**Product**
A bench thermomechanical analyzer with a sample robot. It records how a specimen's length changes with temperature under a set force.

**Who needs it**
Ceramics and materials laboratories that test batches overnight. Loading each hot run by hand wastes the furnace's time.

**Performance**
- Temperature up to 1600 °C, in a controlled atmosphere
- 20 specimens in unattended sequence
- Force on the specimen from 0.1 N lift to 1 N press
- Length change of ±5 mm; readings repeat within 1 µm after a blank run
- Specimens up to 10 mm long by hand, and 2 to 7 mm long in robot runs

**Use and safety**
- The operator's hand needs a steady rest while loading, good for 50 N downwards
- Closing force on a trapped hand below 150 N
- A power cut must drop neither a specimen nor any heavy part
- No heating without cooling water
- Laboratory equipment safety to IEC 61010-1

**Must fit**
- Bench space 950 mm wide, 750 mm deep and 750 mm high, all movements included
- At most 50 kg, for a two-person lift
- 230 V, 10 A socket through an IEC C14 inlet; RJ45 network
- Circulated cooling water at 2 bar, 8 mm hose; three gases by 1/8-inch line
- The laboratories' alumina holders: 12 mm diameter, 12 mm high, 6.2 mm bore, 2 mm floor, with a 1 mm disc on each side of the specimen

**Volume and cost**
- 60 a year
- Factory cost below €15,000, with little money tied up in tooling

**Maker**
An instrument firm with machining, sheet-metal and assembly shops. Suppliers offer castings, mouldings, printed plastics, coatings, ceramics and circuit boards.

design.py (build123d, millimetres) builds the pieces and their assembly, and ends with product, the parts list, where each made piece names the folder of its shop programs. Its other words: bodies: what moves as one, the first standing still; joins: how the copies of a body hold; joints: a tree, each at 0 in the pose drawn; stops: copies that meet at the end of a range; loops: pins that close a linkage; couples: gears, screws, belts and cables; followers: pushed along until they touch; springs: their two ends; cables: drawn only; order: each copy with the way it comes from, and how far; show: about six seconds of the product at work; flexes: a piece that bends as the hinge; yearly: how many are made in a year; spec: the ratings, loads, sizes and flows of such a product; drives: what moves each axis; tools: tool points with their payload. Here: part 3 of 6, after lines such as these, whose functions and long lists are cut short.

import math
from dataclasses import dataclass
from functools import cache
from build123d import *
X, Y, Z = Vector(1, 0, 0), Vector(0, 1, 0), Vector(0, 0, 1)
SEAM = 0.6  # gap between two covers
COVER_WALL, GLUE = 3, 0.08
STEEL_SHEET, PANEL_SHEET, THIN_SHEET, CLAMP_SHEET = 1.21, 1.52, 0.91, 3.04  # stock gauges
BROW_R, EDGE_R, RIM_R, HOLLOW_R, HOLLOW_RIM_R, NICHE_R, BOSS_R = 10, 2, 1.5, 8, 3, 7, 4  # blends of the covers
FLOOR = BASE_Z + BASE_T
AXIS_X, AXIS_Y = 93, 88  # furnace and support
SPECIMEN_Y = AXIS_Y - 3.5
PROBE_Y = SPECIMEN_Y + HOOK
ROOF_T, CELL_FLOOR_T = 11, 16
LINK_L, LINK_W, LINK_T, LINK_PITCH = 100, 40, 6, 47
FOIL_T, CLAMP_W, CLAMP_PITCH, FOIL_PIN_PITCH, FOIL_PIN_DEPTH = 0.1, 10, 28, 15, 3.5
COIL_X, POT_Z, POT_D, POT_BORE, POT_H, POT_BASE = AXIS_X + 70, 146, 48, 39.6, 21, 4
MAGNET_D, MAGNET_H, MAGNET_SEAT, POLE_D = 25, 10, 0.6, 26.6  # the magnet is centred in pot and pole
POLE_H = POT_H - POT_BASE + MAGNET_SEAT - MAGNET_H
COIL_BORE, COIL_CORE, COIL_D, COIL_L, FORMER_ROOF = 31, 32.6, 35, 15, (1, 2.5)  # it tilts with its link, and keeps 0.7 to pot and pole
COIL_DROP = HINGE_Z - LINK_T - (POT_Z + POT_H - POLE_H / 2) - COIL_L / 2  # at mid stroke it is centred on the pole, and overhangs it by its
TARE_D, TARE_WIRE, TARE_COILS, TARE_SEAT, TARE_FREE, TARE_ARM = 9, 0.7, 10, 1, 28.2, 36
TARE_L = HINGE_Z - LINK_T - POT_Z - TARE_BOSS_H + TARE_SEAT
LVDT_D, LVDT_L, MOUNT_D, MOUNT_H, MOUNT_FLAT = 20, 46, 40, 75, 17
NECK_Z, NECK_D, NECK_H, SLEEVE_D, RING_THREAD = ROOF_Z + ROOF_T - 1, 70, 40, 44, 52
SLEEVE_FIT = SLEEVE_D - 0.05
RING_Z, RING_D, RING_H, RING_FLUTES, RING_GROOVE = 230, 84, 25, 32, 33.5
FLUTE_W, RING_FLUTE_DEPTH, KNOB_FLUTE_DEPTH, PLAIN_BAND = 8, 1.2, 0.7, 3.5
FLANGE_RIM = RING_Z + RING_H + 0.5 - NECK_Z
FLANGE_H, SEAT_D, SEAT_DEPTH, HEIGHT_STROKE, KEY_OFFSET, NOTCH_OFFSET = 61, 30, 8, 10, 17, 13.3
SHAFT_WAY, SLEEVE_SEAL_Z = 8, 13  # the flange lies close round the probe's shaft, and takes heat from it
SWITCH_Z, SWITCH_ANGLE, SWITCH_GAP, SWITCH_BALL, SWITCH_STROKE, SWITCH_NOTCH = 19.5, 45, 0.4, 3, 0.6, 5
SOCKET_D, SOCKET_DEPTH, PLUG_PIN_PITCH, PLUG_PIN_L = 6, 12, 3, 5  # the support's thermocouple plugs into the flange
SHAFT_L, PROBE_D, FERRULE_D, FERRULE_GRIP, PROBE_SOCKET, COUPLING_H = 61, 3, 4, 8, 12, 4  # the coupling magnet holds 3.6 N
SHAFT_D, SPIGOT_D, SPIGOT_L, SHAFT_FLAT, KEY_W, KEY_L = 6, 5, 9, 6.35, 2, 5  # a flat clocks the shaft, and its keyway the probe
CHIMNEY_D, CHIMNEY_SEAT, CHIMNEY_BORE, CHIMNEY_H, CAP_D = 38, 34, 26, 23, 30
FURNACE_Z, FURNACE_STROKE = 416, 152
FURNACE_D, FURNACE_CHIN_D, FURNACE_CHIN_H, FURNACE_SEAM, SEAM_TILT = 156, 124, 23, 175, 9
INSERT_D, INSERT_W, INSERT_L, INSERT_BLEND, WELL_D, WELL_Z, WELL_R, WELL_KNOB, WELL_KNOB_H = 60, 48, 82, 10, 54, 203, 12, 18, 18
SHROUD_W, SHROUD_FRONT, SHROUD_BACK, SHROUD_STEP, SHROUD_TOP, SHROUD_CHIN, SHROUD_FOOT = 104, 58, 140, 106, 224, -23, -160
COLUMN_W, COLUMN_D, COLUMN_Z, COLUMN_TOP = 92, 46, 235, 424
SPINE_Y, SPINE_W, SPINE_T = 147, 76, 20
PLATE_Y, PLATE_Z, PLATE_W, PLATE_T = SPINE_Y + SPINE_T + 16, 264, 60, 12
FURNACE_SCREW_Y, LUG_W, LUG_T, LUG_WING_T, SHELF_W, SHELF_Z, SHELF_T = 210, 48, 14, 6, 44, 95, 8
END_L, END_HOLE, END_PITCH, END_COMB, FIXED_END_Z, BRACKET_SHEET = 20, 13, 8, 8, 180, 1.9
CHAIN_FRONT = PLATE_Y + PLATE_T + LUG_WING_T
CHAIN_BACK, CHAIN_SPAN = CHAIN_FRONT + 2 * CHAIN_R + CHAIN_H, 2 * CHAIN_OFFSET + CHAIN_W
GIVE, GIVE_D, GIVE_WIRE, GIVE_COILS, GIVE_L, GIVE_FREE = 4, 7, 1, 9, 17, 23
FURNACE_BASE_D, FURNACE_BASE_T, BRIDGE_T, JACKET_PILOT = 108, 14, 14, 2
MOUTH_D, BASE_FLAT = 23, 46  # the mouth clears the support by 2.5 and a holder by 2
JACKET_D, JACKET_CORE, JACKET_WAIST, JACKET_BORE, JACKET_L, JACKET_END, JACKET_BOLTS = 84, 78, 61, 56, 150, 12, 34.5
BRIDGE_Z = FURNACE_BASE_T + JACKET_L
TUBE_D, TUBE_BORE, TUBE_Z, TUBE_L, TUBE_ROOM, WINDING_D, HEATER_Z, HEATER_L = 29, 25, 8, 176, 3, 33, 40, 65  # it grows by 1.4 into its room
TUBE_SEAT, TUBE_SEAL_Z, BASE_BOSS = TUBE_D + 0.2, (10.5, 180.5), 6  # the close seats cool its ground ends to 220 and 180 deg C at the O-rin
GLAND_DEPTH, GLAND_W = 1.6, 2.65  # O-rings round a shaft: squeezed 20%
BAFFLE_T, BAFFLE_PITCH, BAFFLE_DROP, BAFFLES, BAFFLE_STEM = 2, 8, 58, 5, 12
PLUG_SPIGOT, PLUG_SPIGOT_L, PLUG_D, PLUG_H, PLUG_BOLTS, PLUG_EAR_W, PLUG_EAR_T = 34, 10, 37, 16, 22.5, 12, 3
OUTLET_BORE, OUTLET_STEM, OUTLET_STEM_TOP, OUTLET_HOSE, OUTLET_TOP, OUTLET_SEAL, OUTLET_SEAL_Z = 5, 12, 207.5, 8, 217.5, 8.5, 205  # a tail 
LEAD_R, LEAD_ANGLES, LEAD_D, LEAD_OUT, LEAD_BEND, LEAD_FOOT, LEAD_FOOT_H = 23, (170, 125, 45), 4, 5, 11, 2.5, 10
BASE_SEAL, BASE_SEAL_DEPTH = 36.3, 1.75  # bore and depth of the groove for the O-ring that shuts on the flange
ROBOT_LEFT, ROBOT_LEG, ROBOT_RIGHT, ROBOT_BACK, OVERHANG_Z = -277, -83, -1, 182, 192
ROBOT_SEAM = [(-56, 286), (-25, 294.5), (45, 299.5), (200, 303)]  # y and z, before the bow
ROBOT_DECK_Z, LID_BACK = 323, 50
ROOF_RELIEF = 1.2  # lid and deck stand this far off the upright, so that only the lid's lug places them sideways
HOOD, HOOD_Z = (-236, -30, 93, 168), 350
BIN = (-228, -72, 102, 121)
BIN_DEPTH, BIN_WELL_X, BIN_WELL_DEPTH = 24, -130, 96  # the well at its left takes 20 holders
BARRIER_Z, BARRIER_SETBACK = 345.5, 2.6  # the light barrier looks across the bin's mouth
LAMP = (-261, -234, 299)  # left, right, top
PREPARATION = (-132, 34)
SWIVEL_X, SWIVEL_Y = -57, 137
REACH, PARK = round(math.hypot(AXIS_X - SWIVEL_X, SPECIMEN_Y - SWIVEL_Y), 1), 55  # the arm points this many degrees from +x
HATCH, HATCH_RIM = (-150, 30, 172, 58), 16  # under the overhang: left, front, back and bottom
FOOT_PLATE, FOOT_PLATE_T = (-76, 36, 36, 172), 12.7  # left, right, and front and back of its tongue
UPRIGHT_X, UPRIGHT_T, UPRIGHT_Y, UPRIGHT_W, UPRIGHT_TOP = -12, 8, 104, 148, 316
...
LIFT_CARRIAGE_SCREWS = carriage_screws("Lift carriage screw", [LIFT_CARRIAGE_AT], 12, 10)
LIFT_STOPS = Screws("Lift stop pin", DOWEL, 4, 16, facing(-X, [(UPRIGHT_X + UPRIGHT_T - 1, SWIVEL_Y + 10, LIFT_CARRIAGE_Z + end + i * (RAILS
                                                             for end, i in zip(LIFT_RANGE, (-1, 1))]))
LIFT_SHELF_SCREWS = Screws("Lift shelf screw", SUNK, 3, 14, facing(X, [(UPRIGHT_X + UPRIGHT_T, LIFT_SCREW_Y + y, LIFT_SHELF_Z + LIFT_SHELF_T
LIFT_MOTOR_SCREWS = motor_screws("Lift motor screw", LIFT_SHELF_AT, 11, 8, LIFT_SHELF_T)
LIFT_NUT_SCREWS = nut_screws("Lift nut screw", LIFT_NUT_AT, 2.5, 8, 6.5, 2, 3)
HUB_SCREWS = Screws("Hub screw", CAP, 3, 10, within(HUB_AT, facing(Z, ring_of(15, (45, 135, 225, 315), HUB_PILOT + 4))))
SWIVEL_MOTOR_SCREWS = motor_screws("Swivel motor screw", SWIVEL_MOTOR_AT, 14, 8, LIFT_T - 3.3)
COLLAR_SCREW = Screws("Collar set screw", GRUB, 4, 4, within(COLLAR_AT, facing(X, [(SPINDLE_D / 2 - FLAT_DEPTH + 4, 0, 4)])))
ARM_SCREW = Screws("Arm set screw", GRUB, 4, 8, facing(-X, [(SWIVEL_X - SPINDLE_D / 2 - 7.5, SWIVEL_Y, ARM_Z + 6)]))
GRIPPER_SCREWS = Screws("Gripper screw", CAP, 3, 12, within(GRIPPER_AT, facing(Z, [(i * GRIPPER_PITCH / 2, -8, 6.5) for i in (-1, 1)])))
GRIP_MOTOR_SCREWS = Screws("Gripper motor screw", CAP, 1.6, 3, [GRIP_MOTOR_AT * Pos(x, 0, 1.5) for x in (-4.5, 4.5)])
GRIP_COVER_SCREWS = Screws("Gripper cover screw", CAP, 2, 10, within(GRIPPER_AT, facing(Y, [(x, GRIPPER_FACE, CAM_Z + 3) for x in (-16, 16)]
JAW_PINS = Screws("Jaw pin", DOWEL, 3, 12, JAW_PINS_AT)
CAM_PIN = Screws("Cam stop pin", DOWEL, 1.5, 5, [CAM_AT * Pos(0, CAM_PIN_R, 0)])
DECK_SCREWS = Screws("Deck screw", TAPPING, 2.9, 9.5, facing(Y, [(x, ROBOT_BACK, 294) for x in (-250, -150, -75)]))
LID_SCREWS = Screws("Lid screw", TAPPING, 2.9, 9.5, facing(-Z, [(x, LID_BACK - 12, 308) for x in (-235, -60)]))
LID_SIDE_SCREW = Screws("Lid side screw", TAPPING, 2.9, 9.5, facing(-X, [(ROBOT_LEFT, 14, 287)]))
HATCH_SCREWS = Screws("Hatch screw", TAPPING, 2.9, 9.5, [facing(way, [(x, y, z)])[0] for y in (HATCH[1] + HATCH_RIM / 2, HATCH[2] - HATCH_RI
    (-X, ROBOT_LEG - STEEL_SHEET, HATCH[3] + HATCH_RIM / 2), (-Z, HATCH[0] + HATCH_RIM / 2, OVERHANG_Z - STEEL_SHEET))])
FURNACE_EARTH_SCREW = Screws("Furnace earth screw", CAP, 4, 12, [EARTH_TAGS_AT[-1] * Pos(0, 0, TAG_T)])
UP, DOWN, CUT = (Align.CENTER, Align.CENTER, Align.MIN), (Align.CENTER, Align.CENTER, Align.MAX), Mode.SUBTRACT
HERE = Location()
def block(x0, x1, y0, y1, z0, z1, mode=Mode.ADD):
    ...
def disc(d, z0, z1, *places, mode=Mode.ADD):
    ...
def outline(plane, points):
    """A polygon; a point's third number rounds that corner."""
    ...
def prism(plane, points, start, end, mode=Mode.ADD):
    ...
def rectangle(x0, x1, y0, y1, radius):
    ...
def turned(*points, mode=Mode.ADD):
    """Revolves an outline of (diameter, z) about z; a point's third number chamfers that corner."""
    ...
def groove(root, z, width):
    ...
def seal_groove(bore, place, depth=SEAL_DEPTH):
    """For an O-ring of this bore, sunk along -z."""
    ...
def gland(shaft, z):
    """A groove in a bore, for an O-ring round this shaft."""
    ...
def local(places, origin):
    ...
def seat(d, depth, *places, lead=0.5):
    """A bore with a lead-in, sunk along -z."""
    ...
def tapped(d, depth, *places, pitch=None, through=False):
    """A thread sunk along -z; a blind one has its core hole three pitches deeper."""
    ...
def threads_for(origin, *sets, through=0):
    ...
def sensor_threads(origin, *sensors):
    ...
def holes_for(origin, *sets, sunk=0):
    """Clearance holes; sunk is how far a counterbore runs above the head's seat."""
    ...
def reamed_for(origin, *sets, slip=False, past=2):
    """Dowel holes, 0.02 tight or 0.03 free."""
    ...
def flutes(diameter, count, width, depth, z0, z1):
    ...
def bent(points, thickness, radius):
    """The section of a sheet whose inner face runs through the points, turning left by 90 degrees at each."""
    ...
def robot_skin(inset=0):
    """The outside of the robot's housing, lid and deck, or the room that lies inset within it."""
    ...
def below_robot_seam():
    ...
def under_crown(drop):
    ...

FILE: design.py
def make_foil_clamp():
    with BuildPart() as clamp:
        prism(Plane.XY, rectangle(-CLAMP_W / 2, CLAMP_W / 2, -LINK_W / 2, LINK_W / 2, 1), 0, CLAMP_SHEET)
        disc(CLEARANCE[3], 0, CLAMP_SHEET, (0, CLAMP_PITCH / 2), (0, -CLAMP_PITCH / 2), mode=CUT)
        disc(POST_PINS.d + 1, 0, CLAMP_SHEET, (0, FOIL_PIN_PITCH / 2), (0, -FOIL_PIN_PITCH / 2), mode=CUT)
    return clamp.part


def make_spring(outside, wire, length):
    with BuildPart() as spring:
        turned((outside - 2 * wire, 0), (outside, 0), (outside, length), (outside - 2 * wire, length))
    return spring.part


def make_tare_spring():
    return make_spring(TARE_D, TARE_WIRE, TARE_L)


def make_magnet_pot():
    with BuildPart() as pot:
        turned((0, 0), (POT_D, 0, 0.5), (POT_D, POT_H, 0.5), (POT_BORE, POT_H, 0.5), (POT_BORE, POT_BASE), (0, POT_BASE))
        disc(MAGNET_D + 0.1, POT_BASE - MAGNET_SEAT, POT_BASE, mode=CUT)
        threads_for(POT_AT, POT_SCREWS, through=1)
    return pot.part

def make_pole_piece():
    with BuildPart() as pole:
        turned((0, -MAGNET_SEAT), (POLE_D, -MAGNET_SEAT), (POLE_D, POLE_H, 0.5), (0, POLE_H))
        disc(MAGNET_D + 0.1, -MAGNET_SEAT, 0, mode=CUT)
    return pole.part


def make_coil_former():
    low, (over, under) = -COIL_DROP - COIL_L, FORMER_ROOF
    with BuildPart() as former:
        turned((0, -under), (COIL_BORE, -under), (COIL_BORE, low), (COIL_CORE, low), (COIL_CORE, -COIL_DROP),
               (COIL_D, -COIL_DROP), (COIL_D, -over), (10, -over), (10, 0), (4, 0), (4, LINK_T + 6, 0.5), (0, LINK_T + 6))
        groove(3, 0.55, 1.1)
    return former.part


def make_weight():
    """It stands on the link, over the former's stud, and lifts out through the chimney."""
    with BuildPart() as weight:
        turned((0, 0), (8, 0, 0.3), (8, 15), (20, 15, 0.5), (20, 27, 0.5), (0, 27))
        disc(4.2, 0, 8, mode=CUT)
    return weight.part


def make_probe_shaft():
    floor, middle = SHAFT_L - PROBE_SOCKET - COUPLING_H, -SPIGOT_L / 2
    with BuildPart() as shaft:
        turned((0, -SPIGOT_L), (SPIGOT_D, -SPIGOT_L, 0.5), (SPIGOT_D, 0), (SHAFT_D, 0), (SHAFT_D, SHAFT_L, 0.3), (0, SHAFT_L))
        disc(FERRULE_D + 0.03, floor, SHAFT_L, mode=CUT)
        disc(FERRULE_D - 0.1, floor - 1.5, floor, mode=CUT)
        disc(1.6, -SPIGOT_L, -2, mode=CUT)
        block(-SHAFT_D, FLAT_DEPTH - SPIGOT_D / 2, -SHAFT_D, SHAFT_D, middle - SHAFT_FLAT / 2, middle + SHAFT_FLAT / 2, mode=CUT)
        with BuildSketch(Plane.YZ), Locations((0, SHAFT_L)):
            SlotOverall(2 * KEY_L, KEY_W, rotation=90)
        extrude(amount=-SHAFT_D, mode=CUT)
    return shaft.part


def make_sensor_mount():
    """The moving leg's arm comes in through the slot."""
    floor = LVDT_L + 1 - MOUNT_H
    with BuildPart() as mount:
        turned((26, 0, 0.5), (MOUNT_D, 0, 0.5), (MOUNT_D, floor - 3, 0.5), (28, floor - 3), (28, -MOUNT_H, 0.5), (LVDT_D + 0.05, -MOUNT_H, 0.5), (LVDT_D + 0.05, floor), (26, floor))
        block(0, MOUNT_D, -8, 8, floor, 0, mode=CUT)
        block(14, MOUNT_D, -MOUNT_D, MOUNT_D, floor - 3, 0, mode=CUT)
        block(-MOUNT_D, MOUNT_D, -MOUNT_D, -MOUNT_FLAT, floor - 3, 0, mode=CUT)  # for the key screw's head
        disc(4.2, -20, 0, *local(SHAFT_SCREW, MOUNT_AT * Pos(15, 0, 0)), mode=CUT)
        threads_for(MOUNT_AT, MOUNT_SCREWS)
        threads_for(MOUNT_AT, LVDT_SCREW, through=1)
    return mount.part


def make_neck():
    bore, thread_room, step = SLEEVE_D + 0.05, RING_THREAD + 1, 29
    with BuildPart() as neck:
        turned((bore, 0, 0.3), (NECK_D, 0, 0.5), (NECK_D, NECK_H, 0.5), (thread_room, NECK_H, 0.5), (thread_room, step), (bore, step, 1))
        groove(NECK_D - 5, RING_GROOVE, 4.15)
        gland(SLEEVE_D, SLEEVE_SEAL_Z)  # its O-ring lies under the switch and its notch, and passes no edge
        threads_for(NECK_AT, NECK_SCREWS)
        sensor_threads(NECK_AT, SWITCH_AT)
    return neck.part


def make_height_ring():
    bore, ledge = NECK_D + 0.1, NECK_Z + NECK_H - RING_Z
    with BuildPart() as ring:
        turned((bore, 0, 0.5), (RING_D, 0, 0.5), (RING_D, RING_H, 0.5), (RING_THREAD, RING_H), (RING_THREAD, ledge), (bore, ledge))
        flutes(RING_D, RING_FLUTES, FLUTE_W, RING_FLUTE_DEPTH, PLAIN_BAND, RING_H)
        for place in local(RING_SCREWS, RING_AT):
            disc(4, -7, 2, place, mode=CUT)
    return ring.part


def make_support_flange():
    """Its sleeve slides in the neck, and the ring's M52 x 1 thread lifts it. The ring switch's ball is in the notch only when it is right down."""
    rim, floor = FLANGE_RIM, FLANGE_H - SEAT_DEPTH
    notch = SWITCH_Z + (SWITCH_NOTCH + SWITCH_BALL) / 2 - SWITCH_STROKE - SWITCH_BALL / math.sqrt(2)
    with BuildPart() as flange:
        turned((0, 0), (SLEEVE_FIT, 0, 1), (SLEEVE_FIT, 30), (RING_THREAD, 30, 0.7), (RING_THREAD, rim), (RING_D, rim), (RING_D, rim + 4.5), (48, FLANGE_H),
               (SEAT_D + 0.05, FLANGE_H, 0.5), (SEAT_D + 0.05, floor), (0, floor))
        groove(RING_THREAD - 1.6, rim - 1, 2)
        flutes(RING_D, RING_FLUTES, FLUTE_W, RING_FLUTE_DEPTH, rim, FLANGE_H)
        disc(SHAFT_WAY, 0, floor, (0, PROBE_Y - AXIS_Y), mode=CUT)
        disc(SOCKET_D + 0.1, 0, floor, (0, SPECIMEN_Y - AXIS_Y), mode=CUT)
        with Locations(*facing((*polar(1, SWITCH_ANGLE), 0), ring_of(SLEEVE_FIT / 2, [SWITCH_ANGLE], notch))):
            CounterSinkHole(1.1, SWITCH_NOTCH / 2, 3, counter_sink_angle=90)
        tapped(3, 7, *local([KEY_AT], NECK_AT))
        reamed_for(NECK_AT, NOTCH_PIN)
    return flange.part


def make_chimney():
    seat_d = CHIMNEY_SEAT + 0.08
    with BuildPart() as chimney:
        turned((CHIMNEY_BORE, 1 - ROOF_T), (seat_d, 1 - ROOF_T, 0.5), (seat_d, 0), (CHIMNEY_D, 0), (CHIMNEY_D, CHIMNEY_H, 0.5), (CHIMNEY_BORE, CHIMNEY_H, 1))
    return chimney.part


def make_deck_cap():
    plug = CHIMNEY_BORE - 0.1
    with BuildPart() as cap:
        turned((0, -10), (plug, -10, 0.5), (plug, 0), (CAP_D, 0), (CAP_D, 10, 1), (0, 10))
        groove(CHIMNEY_BORE - 2 * GLAND_DEPTH, -5, GLAND_W)
    return cap.part


# ---- Column and furnace
def make_spine():
    with BuildPart() as spine:
        block(-SPINE_W / 2, SPINE_W / 2, 0, SPINE_T, 0, COLUMN_TOP - FLOOR)
        threads_for(SPINE_AT, SPINE_SCREWS, FURNACE_RAIL_SCREWS, COLUMN_SCREWS)
        holes_for(SPINE_AT, SHELF_SCREWS, sunk=5)
        reamed_for(SPINE_AT, SPINE_DOWEL, SPINE_DIAMOND, slip=True)
        reamed_for(SPINE_AT, FURNACE_STOP)
        disc(6.6, 0, 12, *local([FURNACE_SENSOR_AT], SPINE_AT), mode=CUT)  # the upper sensor's mark
    return spine.part


def make_column_cover():
    with BuildPart() as cover:
        prism(Plane.XY, bent(COLUMN_SECTION, THIN_SHEET, THIN_SHEET), 0, COLUMN_TOP - COLUMN_Z)
        holes_for(COLUMN_AT, COLUMN_SCREWS)
    return cover.part


def make_motor_shelf():
    with BuildPart() as shelf:
        block(-SHELF_W / 2, SHELF_W / 2, SPINE_Y + SPINE_T - FURNACE_SCREW_Y, 21, 0, SHELF_T)
        disc(22.1, 0, SHELF_T, mode=CUT)  # NEMA 17 pilot
        holes_for(SHELF_AT, FURNACE_MOTOR_SCREWS, sunk=4)
        threads_for(SHELF_AT, SHELF_SCREWS)
    return shelf.part


def make_carriage_plate():
    with BuildPart() as plate:
        block(-PLATE_W / 2, PLATE_W / 2, 0, PLATE_T, 0, FURNACE_Z + BRIDGE_Z - PLATE_Z)
        holes_for(PLATE_AT, FURNACE_CARRIAGE_SCREWS, sunk=4)
        threads_for(PLATE_AT, BRIDGE_SCREWS)
        reamed_for(PLATE_AT, BRIDGE_DOWELS)
        threads_for(PLATE_AT, LUG_SCREWS, FURNACE_EARTH_SCREW, through=PLATE_T)
        sensor_threads(PLATE_AT, FURNACE_SENSOR_AT)
    return plate.part


def shroud_threads(origin, pair):
    tapped(4, 9, *[place * Pos(0, 0, -PANEL_SHEET) for place in local(SHROUD_SCREWS, origin)[pair::2]])


def make_nut_lug():
    """Its wings carry the chains' moving ends."""
    front, wing = PLATE_Y + PLATE_T - FURNACE_SCREW_Y, CHAIN_FRONT - FURNACE_SCREW_Y
    half = [(CHAIN_SPAN / 2, front), (CHAIN_SPAN / 2, wing), (LUG_W / 2, wing, 2.5), (LUG_W / 2, SHROUD_INSIDE - FURNACE_SCREW_Y)]
    with BuildPart() as lug:
        prism(Plane.XY, half + [(-x, *rest) for x, *rest in half[::-1]], 0, LUG_T)
        seat(10.5, LUG_T, FLIP)
        holes_for(LUG_AT, FURNACE_NUT_SCREWS)
        sensor_threads(LUG_AT, NUT_SENSOR_AT)
        holes_for(LUG_AT, LUG_SCREWS, sunk=6)
        threads_for(LUG_AT, MOVING_END_SCREWS, through=1)
        shroud_threads(LUG_AT, 0)
    return lug.part


def make_chain_bracket():
    """Carries the chains' fixed ends."""
    with BuildPart() as bracket:
        prism(Plane.XZ, bent(CHAIN_BRACKET_SECTION, BRACKET_SHEET, BRACKET_SHEET), -CHAIN_SPAN, 0)
        holes_for(CHAIN_BRACKET_AT, CHAIN_BRACKET_SCREWS)
        disc(CLEARANCE[3], -FIXED_END_SCREWS.length, 0, *local(FIXED_END_SCREWS, CHAIN_BRACKET_AT), mode=CUT)
    return bracket.part


def make_give_spring():
    return make_spring(GIVE_D, GIVE_WIRE, GIVE_L)


def make_bridge():
    back = SHROUD_INSIDE - AXIS_Y
    with BuildPart() as bridge:
        disc(JACKET_D, 0, BRIDGE_T)
        block(-PLATE_W / 2, PLATE_W / 2, 0, back, 0, BRIDGE_T)
        fillet(bridge.edges().filter_by(Axis.Z).filter_by(lambda e: 5 < e.center().Y < 40), 10)
        seat(JACKET_CORE + 0.1, JACKET_PILOT, FLIP)
        seat(PLUG_SPIGOT + 0.1, BRIDGE_T, (0, 0, BRIDGE_T))
        disc(LEAD_D + 0.5, 0, BRIDGE_T, *LEAD_WAYS, mode=CUT)
        threads_for(BRIDGE_AT, CUTOUT_SCREWS, BLOCK_SCREWS, PLUG_SCREWS)
        reamed_for(BRIDGE_AT, BRIDGE_DOWELS, slip=True, past=BRIDGE_T)
        holes_for(BRIDGE_AT, BRIDGE_SCREWS, JACKET_TOP_SCREWS, sunk=5)
        shroud_threads(BRIDGE_AT, 1)
    return bridge.part


def make_furnace_base():
    """The water crosses it first, and cools the mouth, the tube's foot, the seals and the flange that it shuts on. The purge gas enters at the mouth, under the tube."""
    water, gas = local(BASE_ELBOWS_AT, FURNACE_AT), local([GAS_ELBOW_AT], FURNACE_AT)
    pilot, top = JACKET_BORE - 0.1, FURNACE_BASE_T + BASE_BOSS
    with BuildPart() as base:
        turned((MOUTH_D, 0, 1), (FURNACE_BASE_D, 0), (FURNACE_BASE_D, FURNACE_BASE_T), (pilot, FURNACE_BASE_T), (pilot, top, 0.5), (TUBE_SEAT, top, 0.5), (TUBE_SEAT, TUBE_Z), (MOUTH_D, TUBE_Z))
        block(-BASE_FLAT, BASE_FLAT, -FURNACE_BASE_D, FURNACE_BASE_D, 0, top, mode=Mode.INTERSECT)
        gland(TUBE_D, TUBE_SEAL_Z[0])
        seal_groove(BASE_SEAL + 0.4, FLIP, BASE_SEAL_DEPTH)
        for d, ports in ((6, water), (5, gas)):
            tapped(d, 8, *ports, through=True)
            disc(d - PITCHES[d], -BASE_FLAT, 0, *ports, mode=CUT)
        holes_for(FURNACE_AT, JACKET_BASE_SCREWS, sunk=5)
        threads_for(FURNACE_AT, FURNACE_COVER_SCREWS)
    return base.part


def make_jacket():
    """Water runs between its waist and the sleeve."""
    high = JACKET_L + JACKET_PILOT
    with BuildPart() as jacket:
        turned((JACKET_BORE, 0, 0.5), (JACKET_CORE, 0, 0.5), (JACKET_CORE, JACKET_END), (JACKET_WAIST, JACKET_END), (JACKET_WAIST, JACKET_L - JACKET_END),
               (JACKET_CORE, JACKET_L - JACKET_END), (JACKET_CORE, high, 0.5), (JACKET_BORE, high, 0.5))
        threads_for(JACKET_AT, JACKET_TOP_SCREWS, JACKET_BASE_SCREWS)
    return jacket.part


def make_jacket_sleeve():
    with BuildPart() as sleeve:
        turned((JACKET_CORE + 0.1, 0, 2), (JACKET_D, 0), (JACKET_D, JACKET_L), (JACKET_CORE + 0.1, JACKET_L, 2))  # the welds fill these chamfers and are dressed flush
        disc(5.1, -5, 0, *local(ELBOWS_AT, JACKET_AT), mode=CUT)
    return sleeve.part


PLUG_Z = BRIDGE_Z + BRIDGE_T
PLUG_ROOF = TUBE_Z + TUBE_L + BAFFLE_T + TUBE_ROOM - PLUG_Z
PLUG_FLANGE = 2 * PLUG_BOLTS + 9


def make_top_plug():
    """It is pushed straight over the tube's top, and held by two ears. All the gas leaves by its stem, which ends outside the covers."""
    stem, tail = OUTLET_STEM_TOP - PLUG_Z, OUTLET_TOP - PLUG_Z
    with BuildPart() as plug:
        disc(PLUG_FLANGE, 0, PLUG_EAR_T)
        block(-PLUG_EAR_W / 2, PLUG_EAR_W / 2, -PLUG_FLANGE, PLUG_FLANGE, 0, PLUG_EAR_T, mode=Mode.INTERSECT)
        disc(PLUG_D, 0, PLUG_EAR_T)
        fillet(plug.edges().filter_by(Axis.Z).filter_by(lambda e: 1 < abs(e.center().Y) < PLUG_D / 2), 3.2)
        turned((0, -PLUG_SPIGOT_L), (PLUG_SPIGOT, -PLUG_SPIGOT_L, 0.5), (PLUG_SPIGOT, 0), (PLUG_D, 0), (PLUG_D, PLUG_H, 0.5), (OUTLET_STEM, PLUG_H), (OUTLET_STEM, stem, 0.3),
               (OUTLET_HOSE, stem), (OUTLET_HOSE, stem + 4), (OUTLET_HOSE + 1, stem + 4), (OUTLET_HOSE - 0.6, tail), (0, tail))
        seat(TUBE_SEAT, PLUG_SPIGOT_L + PLUG_ROOF, Pos(0, 0, -PLUG_SPIGOT_L) * FLIP)
        disc(OUTLET_BORE, PLUG_ROOF, tail, mode=CUT)
        gland(TUBE_D, TUBE_SEAL_Z[1] - PLUG_Z)
        groove(OUTLET_STEM + 0.1 - 2 * GLAND_DEPTH, OUTLET_SEAL_Z - PLUG_Z, GLAND_W)
        holes_for(PLUG_AT, PLUG_SCREWS)
    return plug.part


def make_outlet_knob():
    """It seals on the plug's stem, and lets harmless gas out at its back. For fumes it is pulled off, and an extractor's hose goes on the tail."""
    bore, roof = OUTLET_STEM + 0.1, WELL_KNOB_H - 1.5
    with BuildPart() as knob:
        turned((bore, 0, 0.4), (WELL_KNOB, 0, 0.3), (WELL_KNOB, WELL_KNOB_H, 1), (0, WELL_KNOB_H), (0, roof), (bore, roof))
        disc(OUTLET_BORE, 0, WELL_KNOB, *facing(Y, [(0, 0, WELL_KNOB_H / 2)]), mode=CUT)
    return knob.part


def above_seam(lift=0):
    return Plane((0, 0, FURNACE_SEAM + lift), x_dir=X, z_dir=Z.rotate(Axis.X, SEAM_TILT))


def shroud_room(top):
    x, y = SHROUD_W / 2 + 0.3, SHROUD_FRONT - 0.4
    side = [(0.9 * x, 0.9 * y), (x + 0.3, y + 0.3), (x + 0.3, SHROUD_BACK + 1)]
    prism(Plane.XY, side + [(-u, v) for u, v in side[::-1]], -COVER_WALL, top, mode=CUT)


def make_furnace_cover():
    w, chin, top = COVER_WALL, FURNACE_CHIN_H - COVER_WALL, FURNACE_SEAM + 20
    outer, foot, hole = FURNACE_D / 2, FURNACE_CHIN_D / 2, RING_D / 2 + 2
    with BuildPart() as opening:
        prism(Plane.XY, [(0, 0), (SHROUD_W + 1.2, 2 * SHROUD_FRONT - 0.2), (-SHROUD_W - 1.2, 2 * SHROUD_FRONT - 0.2)], -w, top)
        disc(FURNACE_BASE_D + 2, -w, top, mode=CUT)
    with BuildPart() as cover:
        revolve(outline(Plane.XZ, [(hole, -w), (foot, -w, 3), (outer, chin, 8), (outer, top), (outer - w, top), (outer - w, chin + 1, 5), (foot - 1.5, 0), (hole, 0)]), Axis.Z)
        split(bisect_by=above_seam(-SEAM / 2), keep=Keep.BOTTOM)
        add(opening.part, mode=CUT)
        holes_for(FURNACE_AT, FURNACE_COVER_SCREWS, sunk=0.15)
    return cover.part


def insert_plan(grown, low, high):
    with BuildPart(mode=Mode.PRIVATE) as plan:
        disc(INSERT_D + 2 * grown, WELL_Z, 240)
        prism(Plane.XY, rectangle(-INSERT_W / 2 - grown, INSERT_W / 2 + grown, 0, INSERT_L + grown, 3), WELL_Z, 240)
        fillet(plan.edges().filter_by(Axis.Z).filter_by(lambda e: 5 < e.center().Y < INSERT_D / 2), INSERT_BLEND - grown)
        add(under_crown(low), mode=CUT)
        add(under_crown(high), mode=Mode.INTERSECT)
    return plan.part


def make_furnace_cap():
    inner, lip, roof, side = FURNACE_D - 2 * COVER_WALL, 6, 4, SHROUD_W / 2 - PANEL_SHEET - 0.2
    with BuildPart() as hollow:
        disc(inner - 5, 0, 240)
        add(under_crown(roof), mode=Mode.INTERSECT)
    with BuildPart() as skirt:
        disc(inner - 0.6, 0, 240)
        split(bisect_by=above_seam(-lip), keep=Keep.TOP)
        split(bisect_by=above_seam(2), keep=Keep.BOTTOM)
    with BuildPart() as cap:
        disc(FURNACE_D, 0, 240)
        prism(Plane.XY, [(-SHROUD_W / 2, 0), (SHROUD_W / 2, 0), (SHROUD_W / 2, SHROUD_BACK, 3), (-SHROUD_W / 2, SHROUD_BACK, 3)], 0, 240)
        add(under_crown(0), mode=Mode.INTERSECT)
        fillet(cap.faces().sort_by(Axis.Z)[-1].edges(), 2)
        split(bisect_by=above_seam(SEAM / 2), keep=Keep.TOP)
        add(skirt.part)
        add(hollow.part, mode=CUT)
        shroud_room(SHROUD_TOP)
        for x0, x1 in ((side - 11, side), (-side, 11 - side)):
            block(x0, x1, 62, 74, SHROUD_TOP - 9, SHROUD_TOP + 1)
        add(insert_plan(0.3, 1.5 + GLUE, -1), mode=CUT)
        disc(WELL_D + 3.6, WELL_Z, 240, mode=CUT)
        threads_for(FURNACE_AT, RIGHT_CAP_SCREW, LEFT_CAP_SCREW)
    return cap.part


def make_cap_insert():
    """A dished well; the plug's stem comes through its floor."""
    with BuildPart() as well:
        disc(WELL_D + 3, WELL_Z - 1.5, 240)
        add(under_crown(1), mode=Mode.INTERSECT)
    with BuildPart() as insert:
        add(insert_plan(0, 1.5, 0))
        add(well.part)
        revolve(outline(Plane.XZ, [(0, WELL_Z), (WELL_D / 2, WELL_Z, WELL_R), (WELL_D / 2, 240), (0, 240)]), Axis.Z, mode=CUT)
        disc(OUTLET_STEM + 2, WELL_Z - 2, WELL_Z, mode=CUT)
    return insert.part


def make_shroud():
    with BuildPart() as shroud:
        prism(Plane.XY, bent(SHROUD_SECTION, PANEL_SHEET, PANEL_SHEET), SHROUD_FOOT, SHROUD_TOP)
        block(-SHROUD_W, SHROUD_W, 0, SHROUD_STEP, SHROUD_FOOT, SHROUD_CHIN, mode=CUT)
        holes_for(FURNACE_AT, SHROUD_SCREWS, RIGHT_CAP_SCREW, LEFT_CAP_SCREW)
    return shroud.part


# ---- Robot
def make_foot_plate():
    """Its head carries upright and cheeks; its tongue reaches under the left cover to the base plate."""
    x0, x1, y0, y1 = FOOT_PLATE
    head, tongue, step = UPRIGHT_W / 2, (y1 - y0) / 2, UPRIGHT_X + UPRIGHT_T - 0.5
    half = [(x0, head, 3), (step, head, 1.5), (step, tongue, 0.5), (x1, tongue, 3)]
    with BuildPart() as plate:
        prism(Plane.XY, [(x, -y, r) for x, y, r in half] + half[::-1], 0, FOOT_PLATE_T)
        holes_for(FOOT_PLATE_AT, FOOT_PLATE_SCREWS, UPRIGHT_SCREWS, TOE_SCREWS)
        reamed_for(FOOT_PLATE_AT, FOOT_PLATE_DOWEL, FOOT_PLATE_DIAMOND, slip=True, past=FOOT_PLATE_T)
        reamed_for(FOOT_PLATE_AT, UPRIGHT_DOWEL, UPRIGHT_DIAMOND, past=FOOT_PLATE_T)
    return plate.part


def make_upright():
    with BuildPart() as upright:
        block(0, UPRIGHT_T, -UPRIGHT_W / 2, UPRIGHT_W / 2, 0, UPRIGHT_TOP - UPRIGHT_Z)
        threads_for(UPRIGHT_AT, UPRIGHT_SCREWS)
        threads_for(UPRIGHT_AT, HOUSING_SCREWS, LIFT_RAIL_SCREWS, through=UPRIGHT_T)
        holes_for(UPRIGHT_AT, BEAM_SCREWS, LIFT_SHELF_SCREWS, CHEEK_SCREWS)
        reamed_for(UPRIGHT_AT, UPRIGHT_DOWEL, UPRIGHT_DIAMOND, slip=True)
        reamed_for(UPRIGHT_AT, LIFT_STOPS)
        tapped(3, STANDOFF_L + UPRIGHT_T, *local(ROBOT_STANDOFFS_AT + BUFFERS_AT[1:], UPRIGHT_AT), through=True)
        bearing = local([TRAY_BEARING_AT * FLIP], UPRIGHT_AT)[0]
        seat(BEARING_SEAT, BEARING_W, bearing)
        disc(13, -UPRIGHT_T, 0, bearing, mode=CUT)
        disc(6.6, 0, 2 + UPRIGHT_T, *local([LIFT_SENSOR_AT], UPRIGHT_AT), mode=CUT)  # the lift sensor's mark
    return upright.part


def make_cheek():
    top = CHEEK_TOP - UPRIGHT_Z
    with BuildPart() as cheek:
        prism(Plane.XZ, [(0, 0), (0, top), (-CHEEK_HEAD, top, 5), (-CHEEK_TOE, CHEEK_HEEL), (-CHEEK_TOE, 0)], -CHEEK_T / 2, CHEEK_T / 2)
        threads_for(CHEEKS_AT[0], CHEEK_SCREWS, TOE_SCREWS)
    return cheek.part


def make_beam():
    with BuildPart() as beam:
        block(-BEAM_L, 0, 0, BEAM_T, 0, BEAM_H)
        threads_for(BEAM_AT, BEAM_SCREWS, END_PLATE_SCREWS)
        threads_for(BEAM_AT, TRAY_RAIL_SCREWS, through=BEAM_T)
    return beam.part

def make_end_plate():
    half, top = NEMA[17][0] / 2, BEAM_Z + BEAM_H - TRAY_SCREW_Z
    with BuildPart() as plate:
        prism(Plane.YZ, [(BEAM_Y - TRAY_Y, -half, 3), (half, -half, 3), (half, half, 3), (10, top, 3), (BEAM_Y - TRAY_Y, top, 3)], -END_PLATE_T, 0)
        disc(22.1, 0, END_PLATE_T, *local([TRAY_MOTOR_AT], END_PLATE_AT), mode=CUT)  # NEMA 17 pilot
        holes_for(END_PLATE_AT, TRAY_MOTOR_SCREWS, END_PLATE_SCREWS, sunk=4)
        tapped(3, END_PLATE_T, *local(BUFFERS_AT[:1], END_PLATE_AT), through=True)
        sensor_threads(END_PLATE_AT, TRAY_SENSOR_AT)
    return plate.part


def make_slider():
    """Its blade reaches through the deck and carries the table on two dowels."""
    half, top = SLIDER_L / 2, TABLE_Z - TRAY_SCREW_Z
    with BuildPart() as slider:
        prism(Plane.XZ, [(-half, 0), (half, 0), (half, top), (-half - SLIDER_HEAD, top), (-half - SLIDER_HEAD, top - SLIDER_HEAD_H), (-half, top - SLIDER_HEAD_H, 6.5)],
              -SLIDER_T / 2, SLIDER_T / 2)
        block(-half, half, -12, 12, -12, 12)
        seat(10.5, SLIDER_L, *local([TRAY_NUT_AT], SLIDER_AT))
        threads_for(SLIDER_AT, TRAY_NUT_SCREWS, TABLE_SCREWS)
        reamed_for(SLIDER_AT, TABLE_DOWELS)
        holes_for(SLIDER_AT, TRAY_CARRIAGE_SCREWS, sunk=4)
    return slider.part


def make_table():
    half, (front, low), (back, high) = TRAY_L / 2 + 4, *((y - TRAY_Y, z - TABLE_Z) for y, z in ROWS)
    with BuildPart() as table:
        prism(Plane.XY, rectangle(-half, half, front - 9, back + 9, 2), 0, high)
        block(-half, half, front - 9, front + 9, low, high, mode=CUT)
        for y, z in ((front, low), (back, high)):
            disc(4, z, z + 4, (PEG_OFFSET, y), (-PEG_OFFSET, y))
        holes_for(TABLE_AT, TABLE_SCREWS, sunk=4)
        reamed_for(TABLE_AT, TABLE_DOWELS, slip=True)
    return table.part


def make_tray():
    half = TRAY_L / 2
    with BuildPart() as tray:
        block(-half, half, -TRAY_W / 2, TRAY_W / 2, 0, TRAY_H)
        prism(Plane.XY, rectangle(-half - TAB_L, half + TAB_L, -TRAY_W / 2, TRAY_W / 2, 3), TRAY_H - 2, TRAY_H)
        seat(HOLDER_D + 0.3, TRAY_H - TRAY_FLOOR, *[(x, 0, TRAY_H) for x in POCKETS])
        for x in POCKETS:
            block(x - 4, x + 4, -TRAY_W / 2, TRAY_W / 2, TRAY_FLOOR + 1, TRAY_H, mode=CUT)
        disc(4.2, 0, TRAY_H, (PEG_OFFSET, 0), (-PEG_OFFSET, 0), mode=CUT)
    return tray.part


def make_lift_bracket():
    face, (nut_x, nut_y) = UPRIGHT_X - RAILS[12][2] - SWIVEL_X, (LIFT_SCREW_X - SWIVEL_X, LIFT_SCREW_Y - SWIVEL_Y)
    tail = -BELT_C - NEMA[14][0] / 2 - BELT_SET - 1
    with BuildPart() as bracket:
        prism(Plane.XY, [(tail, -20, 3), (nut_x - 11, -20, 5), (nut_x - 11, nut_y - 11, 6), (face, nut_y - 11, 3), (face, 25), (tail, 25, 3)], 0, LIFT_T)
        block(face - 7, face, -14, 25, 0, 38)
        seat(22.05, LIFT_T, (0, 0, LIFT_T))
        screws = [(place.position.X, place.position.Y) for place in local(SWIVEL_MOTOR_SCREWS, LIFT_AT)]
        for width, depth, places in ((22.1, LIFT_T, [(-BELT_C, 0)]), (3.2, LIFT_T, screws), (6.5, 3.3, screws)):  # NEMA 14 pilot, screws and their heads
            with BuildSketch(), Locations(*places):
                SlotOverall(width + 2 * BELT_SET, width)
            extrude(amount=depth, mode=CUT)
        disc(8.5, 0, LIFT_T, (nut_x, nut_y), mode=CUT)
        threads_for(LIFT_AT, HUB_SCREWS, LIFT_NUT_SCREWS, through=LIFT_T)
        holes_for(LIFT_AT, LIFT_CARRIAGE_SCREWS)
        sensor_threads(LIFT_AT, LIFT_SENSOR_AT, SWIVEL_SENSOR_AT)
    return bracket.part


def make_lift_shelf():
    half = NEMA[11][0] / 2 + 1
    with BuildPart() as shelf:
        block(-half, UPRIGHT_X - LIFT_SCREW_X, -half, half, 0, LIFT_SHELF_T)
        disc(22.1, 0, LIFT_SHELF_T, mode=CUT)  # NEMA 11 pilot
        holes_for(LIFT_SHELF_AT, LIFT_MOTOR_SCREWS)
        threads_for(LIFT_SHELF_AT, LIFT_SHELF_SCREWS)
    return shelf.part


def make_bearing_hub():
    low, high = BEARING_W, HUB_H - BEARING_W
    with BuildPart() as hub:
        turned((BEARING_SEAT, 0, 0.3), (22, 0, 0.5), (22, HUB_PILOT), (38, HUB_PILOT), (38, HUB_PILOT + 4), (22, HUB_PILOT + 4), (22, HUB_H, 0.5), (BEARING_SEAT, HUB_H, 0.3),
               (BEARING_SEAT, high), (13.5, high), (13.5, low), (BEARING_SEAT, low))
        holes_for(HUB_AT, HUB_SCREWS)
    return hub.part


COLLAR_FLAT_Z = COLLAR_SCREW.places[0].position.Z - SPINDLE_Z


def make_spindle():
    """Hardened, to bear a knock on the arm. Hollow for the gripper's lead, which leaves by the notch at the top."""
    length, flat = SPINDLE_TOP - SPINDLE_Z, FLAT_DEPTH - SPINDLE_D / 2
    with BuildPart() as spindle:
        turned((SPINDLE_BORE, 0), (SPINDLE_D, 0, 0.5), (SPINDLE_D, length, 0.5), (SPINDLE_BORE, length))
        for z0, z1 in ((0, FLAT_L), (COLLAR_FLAT_Z - COLLAR_FLAT / 2, COLLAR_FLAT_Z + COLLAR_FLAT / 2), (length - FLAT_L, length)):
            block(-SPINDLE_D, flat, -SPINDLE_D, SPINDLE_D, z0, z1, mode=CUT)
        block(-NOTCH_W / 2, NOTCH_W / 2, 0, SPINDLE_D, length - NOTCH_L, length, mode=CUT)
    return spindle.part


def make_spindle_spacer():
    length = LIFT_Z + LIFT_T - HUB_PILOT - PULLEY_Z - 9
    with BuildPart() as spacer:
        turned((SPINDLE_D + 0.1, 0), (10.5, 0), (10.5, length), (SPINDLE_D + 0.1, length))
    return spacer.part


def make_spindle_collar():
    with BuildPart() as collar:
        turned((SPINDLE_D + 0.03, 0), (16, 0, 0.3), (16, 8, 0.3), (SPINDLE_D + 0.03, 8))
        disc(4, -5, 2, *local(COLLAR_SCREW, COLLAR_AT), mode=CUT)
    return collar.part


ARM_CENTRE = Vector(REACH / 2, -math.sqrt(ARM_BOW**2 - REACH**2 / 4))


def along_arm(x):
    """The point of the arm's curved middle line that lies x out from the swivel axis."""
    return x, ARM_CENTRE.Y + math.sqrt(ARM_BOW**2 - (x - ARM_CENTRE.X) ** 2)


def arm_strip(start, end, width, z0, z1, mode=Mode.ADD):
    with BuildSketch(Plane.XY.offset(z0)) as strip:
        SlotArc(Edge.make_three_point_arc(*map(along_arm, (start, (start + end) / 2, end))), width)
    extrude(strip.sketch, z1 - z0, dir=Z, mode=mode)


def make_arm():
    blended = lambda line: [line[0], *[(*p, ARM_BLEND) for p in line[1:-1]], line[-1]]
    with BuildPart() as arm:
        arm_strip(ARM_W / 2 - ARM_TAIL, REACH - 12, ARM_W, 0, 40)
        prism(Plane.XY, rectangle(REACH - GRIPPER_W / 2, REACH + GRIPPER_W / 2, -GRIPPER_BACK, 10, 6), 0, 40)
        fillet(arm.edges().filter_by(Axis.Z).filter_by(lambda e: REACH - GRIPPER_W / 2 - 0.1 < e.center().X < REACH + 2 and -7 < e.center().Y < 11), 5)
        prism(Plane.XZ, blended(ARM_UNDER) + blended(ARM_TOP)[::-1], -60, 60, mode=Mode.INTERSECT)
        seat(SPINDLE_D + 0.03, SPINDLE_TOP - ARM_Z, FLIP)
        disc(SPINDLE_BORE + 0.5, 0, 40, mode=CUT)
        for start, end, roof in ARM_CHANNEL:
            arm_strip(start, end, ARM_CHANNEL_W, 0, roof, mode=CUT)
        for width, way in ((3.2, -1), (6.4, 1)):  # slots for the gripper's screws and their heads
            with BuildSketch(*local(GRIPPER_SCREWS, ARM_AT)):
                SlotOverall(width + 2 * REACH_SET, width)
            extrude(amount=way * GRIPPER_SCREWS.length, mode=CUT)
        disc(4, -9, 5, *local(ARM_SCREW, ARM_AT), mode=CUT)
    return arm.part


def make_gripper_body():
    half, motor = GRIPPER_W / 2, local([GRIP_MOTOR_AT], GRIPPER_AT)[0]
    with BuildPart() as body:
        block(-half, half, -GRIPPER_BACK, JAW_ROOM, -GRIPPER_H, 0)
        block(-13, 13, -JAW_ROOM, JAW_ROOM, -GRIPPER_H, 0, mode=CUT)
        prism(Plane.XZ, rectangle(-8.5, 8.5, JAW_Z + JAW_TAIL - 3.5, JAW_Z + JAW_TAIL + 3.5, 2), 0, 3.3, mode=CUT)  # the spring lies here
        prism(Plane.XZ, [(-6.5, -GRIPPER_H), (6.5, -GRIPPER_H), (6.5, CAM_Z + 7, 2), (-6.5, CAM_Z + 7, 2)], -GRIP_MOTOR_Y, GRIPPER_BACK, mode=CUT)
        disc(4.2, 0, 5, motor, mode=CUT)
        holes_for(GRIPPER_AT, GRIP_MOTOR_SCREWS, sunk=2)
        threads_for(GRIPPER_AT, GRIPPER_SCREWS, GRIP_COVER_SCREWS)
        reamed_for(GRIPPER_AT, JAW_PINS)
    return body.part


def make_gripper_cover():
    """The cam's pin runs in its slot, whose ends stop the motor: jaws shut and jaws open."""
    half = GRIPPER_W / 2
    with BuildPart() as cover:
        prism(Plane.XZ, rectangle(-half, half, -GRIPPER_H, 0, 1), -GRIPPER_FACE, -JAW_ROOM)
        prism(Plane.XZ, rectangle(-7.5, 7.5, JAW_Z + JAW_TAIL - 3.2, JAW_Z + JAW_TAIL + 3.2, 1), -GRIPPER_FACE, 0, mode=CUT)
        disc(3.4, -GRIPPER_FACE, 0, *facing(Y, [(x, GRIPPER_FACE, z) for x, z in ((JAW_X, JAW_Z), (-JAW_X, JAW_Z), (0, CAM_Z))]), mode=CUT)
        with BuildSketch(Plane.XZ.shift_origin((0, 0, CAM_Z))):
            SlotArc(Edge.make_three_point_arc(*[polar(CAM_PIN_R, 270 - k * CAM_TURN / 2) for k in range(3)]), CAM_PIN.d + 0.2)
            Rectangle(CAM_PIN_R - 0.8, CAM_PIN_R - 0.8, align=Align.MAX)
        extrude(amount=-GRIPPER_FACE, mode=CUT)
        holes_for(GRIPPER_AT, GRIP_COVER_SCREWS)
    return cover.part


def jaw_lever():
    """Outward is +x. The spring sits on the peg of its tail, and the face below the pivot looks at the cam."""
    cam, peg, flank = CAM_D / 2 - JAW_X, JAW_TAIL, math.radians(JAW_V / 2)
    apex = HOLDER_D / 2 / math.sin(flank) - JAW_BITE - JAW_X
    lip, back, side = apex - JAW_PAD_W / 2 / math.tan(flank), apex + JAW_TIP_T, JAW_PAD_W / 2
    prism(Plane.XZ, [(-1.5, peg + 3.5), (2.5, peg + 3.5, 1), (4, 0, 4), (2.5, -16), (back, -27), (back, -JAW_L), (apex, -JAW_L), (apex, -20), (cam, -16), (cam, 1),
                     (-1.5, 4.5), (-1.5, peg - 0.8), (-3.5, peg - 0.8), (-3.5, peg + 0.8), (-1.5, peg + 0.8)], -JAW_T / 2, JAW_T / 2)
    prism(Plane.XY, [(back, -side), (back, side), (lip, side), (apex, 0, 1.3), (lip, -side)], -JAW_L, JAW_PAD_H - JAW_L)
    disc(JAW_PINS.d + 0.03, -JAW_T, JAW_T, *facing(Y, [(0, 0, 0)]), mode=CUT)


def make_outer_jaw():
    """Its knuckle gears it to the inner jaw: the one that the cam meets first takes the other along, and the spring shuts both about the middle."""
    with BuildPart() as jaw:
        jaw_lever()
        block(-JAW_X, -JAW_PINS.d, -JAW_T / 2, JAW_T / 2, -KNUCKLE_NECK / 2, KNUCKLE_NECK / 2)
        disc(KNUCKLE_D, -JAW_T / 2, JAW_T / 2, *facing(Y, [(-JAW_X, 0, 0)]))
    return jaw.part


def make_inner_jaw():
    """Its fork lies round the outer jaw's knuckle."""
    tip, gap = -JAW_X - KNUCKLE_D / 2, KNUCKLE_D + 0.03
    with BuildPart() as jaw:
        jaw_lever()
        prism(Plane.XZ, [(-2, -JAW_FORK_W / 2), (-2, JAW_FORK_W / 2), (tip, JAW_FORK_W / 2, 1), (tip, -JAW_FORK_W / 2, 1)], -JAW_T / 2, JAW_T / 2)
        with BuildSketch(Plane.XZ), Locations((tip, 0)):
            SlotCenterToCenter(KNUCKLE_D + 1, gap)
        extrude(amount=JAW_T, both=True, mode=CUT)
    return jaw.part


def make_gripper_cam():
    """An oval; a quarter turn spreads the jaws."""
    with BuildPart() as cam:
        with BuildSketch():
            SlotOverall(CAM_D + 2 * CAM_LIFT, CAM_D, rotation=90)
        extrude(amount=CAM_T)
        with BuildSketch() as bore:
            Circle(1.55)
            split(bisect_by=Plane.XZ.offset(-1.05))
        extrude(bore.sketch, CAM_T, mode=CUT)
        reamed_for(CAM_AT, CAM_PIN)
    return cam.part


def make_jaw_spring():
    return make_spring(SPRING_D, SPRING_WIRE, SPRING_L)


def make_robot_housing():
    """The cable's notch is open below, so that the robot is lowered over it; it is plugged in through the hatch."""
    (left, front, back, bottom), (_, y, z) = HATCH, ROBOT_CABLE_WAY.position
    with BuildPart() as housing:
        add(robot_skin())
        add(below_robot_seam(), mode=Mode.INTERSECT)
        add(robot_skin(COVER_WALL), mode=CUT)
        block(-10, 0, FOOT_PLATE[2] - 1, FOOT_PLATE[3] + 1, 0, UPRIGHT_Z + 0.5, mode=CUT)
        prism(Plane.YZ, [(y - 7, 0), (FOOT_PLATE[2], 0), (FOOT_PLATE[2], z + 7, 7), (y - 7, z + 7, 7)], -6, 0, mode=CUT)
        prism(Plane.XY, rectangle(left + HATCH_RIM, ROBOT_LEG + 10, front + HATCH_RIM, back - HATCH_RIM, 5), bottom + HATCH_RIM, OVERHANG_Z + COVER_WALL, mode=CUT)
        disc(9, -12, -2, *HATCH_SCREWS.places)
        threads_for(HERE, HATCH_SCREWS)
        holes_for(HERE, HOUSING_SCREWS, sunk=0.15)
        holes_for(HERE, DECK_SCREWS, LID_SIDE_SCREW)
    return housing.part


def make_service_hatch():
    with BuildPart() as hatch:
        prism(Plane.XZ, bent(HATCH_SECTION, STEEL_SHEET, STEEL_SHEET), -HATCH[2], -HATCH[1])
        holes_for(HERE, HATCH_SCREWS)
    return hatch.part


@cache
def robot_roof():
    """All of the robot's skin above the seam: lid and deck are cut from it."""
    with BuildPart() as roof:
        add(robot_skin())
        fillet(roof.edges().filter_by(lambda e: e.bounding_box().size.X < 0.1 and e.bounding_box().max.Z > ROBOT_SEAM[0][1] and e.center().Y < ROBOT_BACK - 1), RIM_R)
        add(robot_skin(COVER_WALL), mode=CUT)
        add(below_robot_seam().moved(Pos(0, 0, SEAM)), mode=CUT)
        block(UPRIGHT_X, UPRIGHT_X + UPRIGHT_T + ROOF_RELIEF, UPRIGHT_Y - UPRIGHT_W / 2 - ROOF_RELIEF, ROBOT_BACK - COVER_WALL, 0, UPRIGHT_TOP + ROOF_RELIEF, mode=CUT)
    return roof.part


def make_robot_deck():
    (x0, x1, y0, y1), w, front = HOOD, COVER_WALL, LID_BACK + SEAM / 2
    under, inner_back = ROBOT_DECK_Z - w, ROBOT_BACK - w
    with BuildPart() as hood:
        prism(Plane.XY, rectangle(x0, x1, y0, y1, 4), under, HOOD_Z)
        fillet(hood.edges().group_by(Axis.Z)[-1], 2)
    with BuildPart() as deck:
        add(robot_roof())
        block(ROBOT_LEFT, 0, front, ROBOT_BACK, 0, 400, mode=Mode.INTERSECT)
        add(hood.part)
        block(x0 + w, x1 - w, y0 + w, y1 - w, under, HOOD_Z - w, mode=CUT)
        block(BIN_X - 5, BIN_X + 5, y0 + w, BIN[3] + 6, BARRIER_Z - 5, HOOD_Z - w)
        with Locations(*[place * Pos(1.2, 0, -1.65) for place in BARRIER_AT]):
            Box(10, 4.9, 2.6, align=(Align.MAX, Align.CENTER, Align.MIN), mode=CUT)
        disc(2, 0, 5, *BARRIER_AT, mode=CUT)
        prism(Plane.XY, rectangle(BIN[0] - 0.3, BIN[1] + 0.3, BIN[2] - 0.3, BIN[3] + 0.3, 2), under, HOOD_Z, mode=CUT)
        prism(Plane.XY, rectangle(BIN[0] - 2.3, BIN[1] + 2.3, BIN[2] - 2.3, BIN[3] + 2.3, 3), HOOD_Z - 1.2, HOOD_Z, mode=CUT)
        disc(26, under, HOOD_Z, (SWIVEL_X, SWIVEL_Y), mode=CUT)
        ends = [SLIDER_X + end + i * (SLIDER_L / 2 + head + 1) for end, i, head in zip(TRAY_RANGE, (-1, 1), (SLIDER_HEAD, 0))]
        block(*ends, TRAY_Y - SLIDER_T / 2 - 1, TRAY_Y + SLIDER_T / 2 + 1, under, ROBOT_DECK_Z, mode=CUT)
        for x, _, z in (place.position for place in DECK_SCREWS.places):
            block(x - 6, x + 6, inner_back - 9, inner_back - 0.1, z - 5, under)
            block(x - 6, x + 6, inner_back - 1, inner_back, ROBOT_SEAM[-1][1] + SEAM, under)
        for x, y, z in (place.position for place in LID_SCREWS.places):
            block(x - 6, x + 6, y - 6, front + w, z, z + w)
            block(x - 6, x + 6, front, front + w, z, under)
        holes_for(HERE, LID_SCREWS)
        threads_for(HERE, DECK_SCREWS)
    return deck.part


def make_robot_lid():
    _, side_y, side_z = LID_SIDE_SCREW.places[0].position
    inner_left = ROBOT_LEFT + COVER_WALL
    with BuildPart() as lugs:
        block(inner_left - 1, inner_left + 10, side_y - 5, side_y + 5, side_z - 5, ROBOT_DECK_Z)
        add(below_robot_seam().moved(Pos(0, 0, SEAM)), mode=CUT)
        block(inner_left, inner_left + 10, side_y - 5, side_y + 5, side_z - 5, ROBOT_DECK_Z)  # the side screw draws it against the housing's wall
        disc(9, COVER_WALL, 20, *[place.position for place in LID_SCREWS.places])
        disc(22, ROBOT_DECK_Z - 5, ROBOT_DECK_Z, PREPARATION)
        add(robot_skin(1), mode=Mode.INTERSECT)
    with BuildPart() as lid:
        add(robot_roof())
        block(ROBOT_LEFT, 0, -100, LID_BACK - SEAM / 2, 0, 400, mode=Mode.INTERSECT)
        add(lugs.part)
        block(LAMP[0], LAMP[1], -100, 0, 0, LAMP[2], mode=CUT)
        disc(18.3, ROBOT_DECK_Z - 3, 400, PREPARATION, mode=CUT)
        threads_for(HERE, LID_SCREWS, LID_SIDE_SCREW)
    return lid.part


def make_lamp_lens():
    left, right, top = LAMP
    x, y, z = LAMP_AT.position
    with BuildPart() as holder:
        block(x - 4, x + 4, -30, y, z - 4, z + 4)
        add(robot_skin(1), mode=Mode.INTERSECT)
    with BuildPart() as lens:
        add(robot_roof())
        block(left, right, -100, 0, 0, top, mode=Mode.INTERSECT)
        add(holder.part)
        disc(3.3, 0, 5, LAMP_AT, mode=CUT)
    return lens.part


def make_bin():
    x0, x1, y0, y1 = BIN
    with BuildPart() as tub:
        prism(Plane.XY, rectangle(x0 - 2, x1 + 2, y0 - 2, y1 + 2, 3), -1.2, 0)
        for inset, mode in ((0, Mode.ADD), (1.2, CUT)):
            for right, bottom, top in ((x1, inset - BIN_DEPTH, 0), (BIN_WELL_X, inset - BIN_WELL_DEPTH, inset - BIN_DEPTH)):
                prism(Plane.XY, rectangle(x0 + inset, right - inset, y0 + inset, y1 - inset, 2 - inset), bottom, top, mode=mode)
        disc(4, 0, 5, *local(BARRIER_AT, Pos(0, 0, HOOD_Z)), mode=CUT)
    return tub.part


def make_preparation_cup():
    with BuildPart() as cup:
        turned((0, 0), (18, 0, 0.3), (18, 6, 0.5), (HOLDER_D + 0.3, 6, 0.5), (HOLDER_D + 0.3, 2), (0, 2))
    return cup.part


def make_wiper():
    with BuildPart() as wiper:
        turned((SPINDLE_D, 0), (30, 0), (30, 2), (SPINDLE_D, 2))
    return wiper.part


# ---- Hand rest and terminal
def rod_corners():
    """Where the rod bends to follow the hand rest, and its end, as seen from the post."""
    x, y, _ = local([REST_AT], POST_AT)[0].position
    first = math.degrees(math.asin(-y / ROD_CURVE_R))
    return [Vector(x, y, ROD_Z - POST_Z) + Vector(polar(ROD_CURVE_R, first - k * ROD_CURVE_STEP)) for k in range(ROD_CURVE_COUNT + 1)]
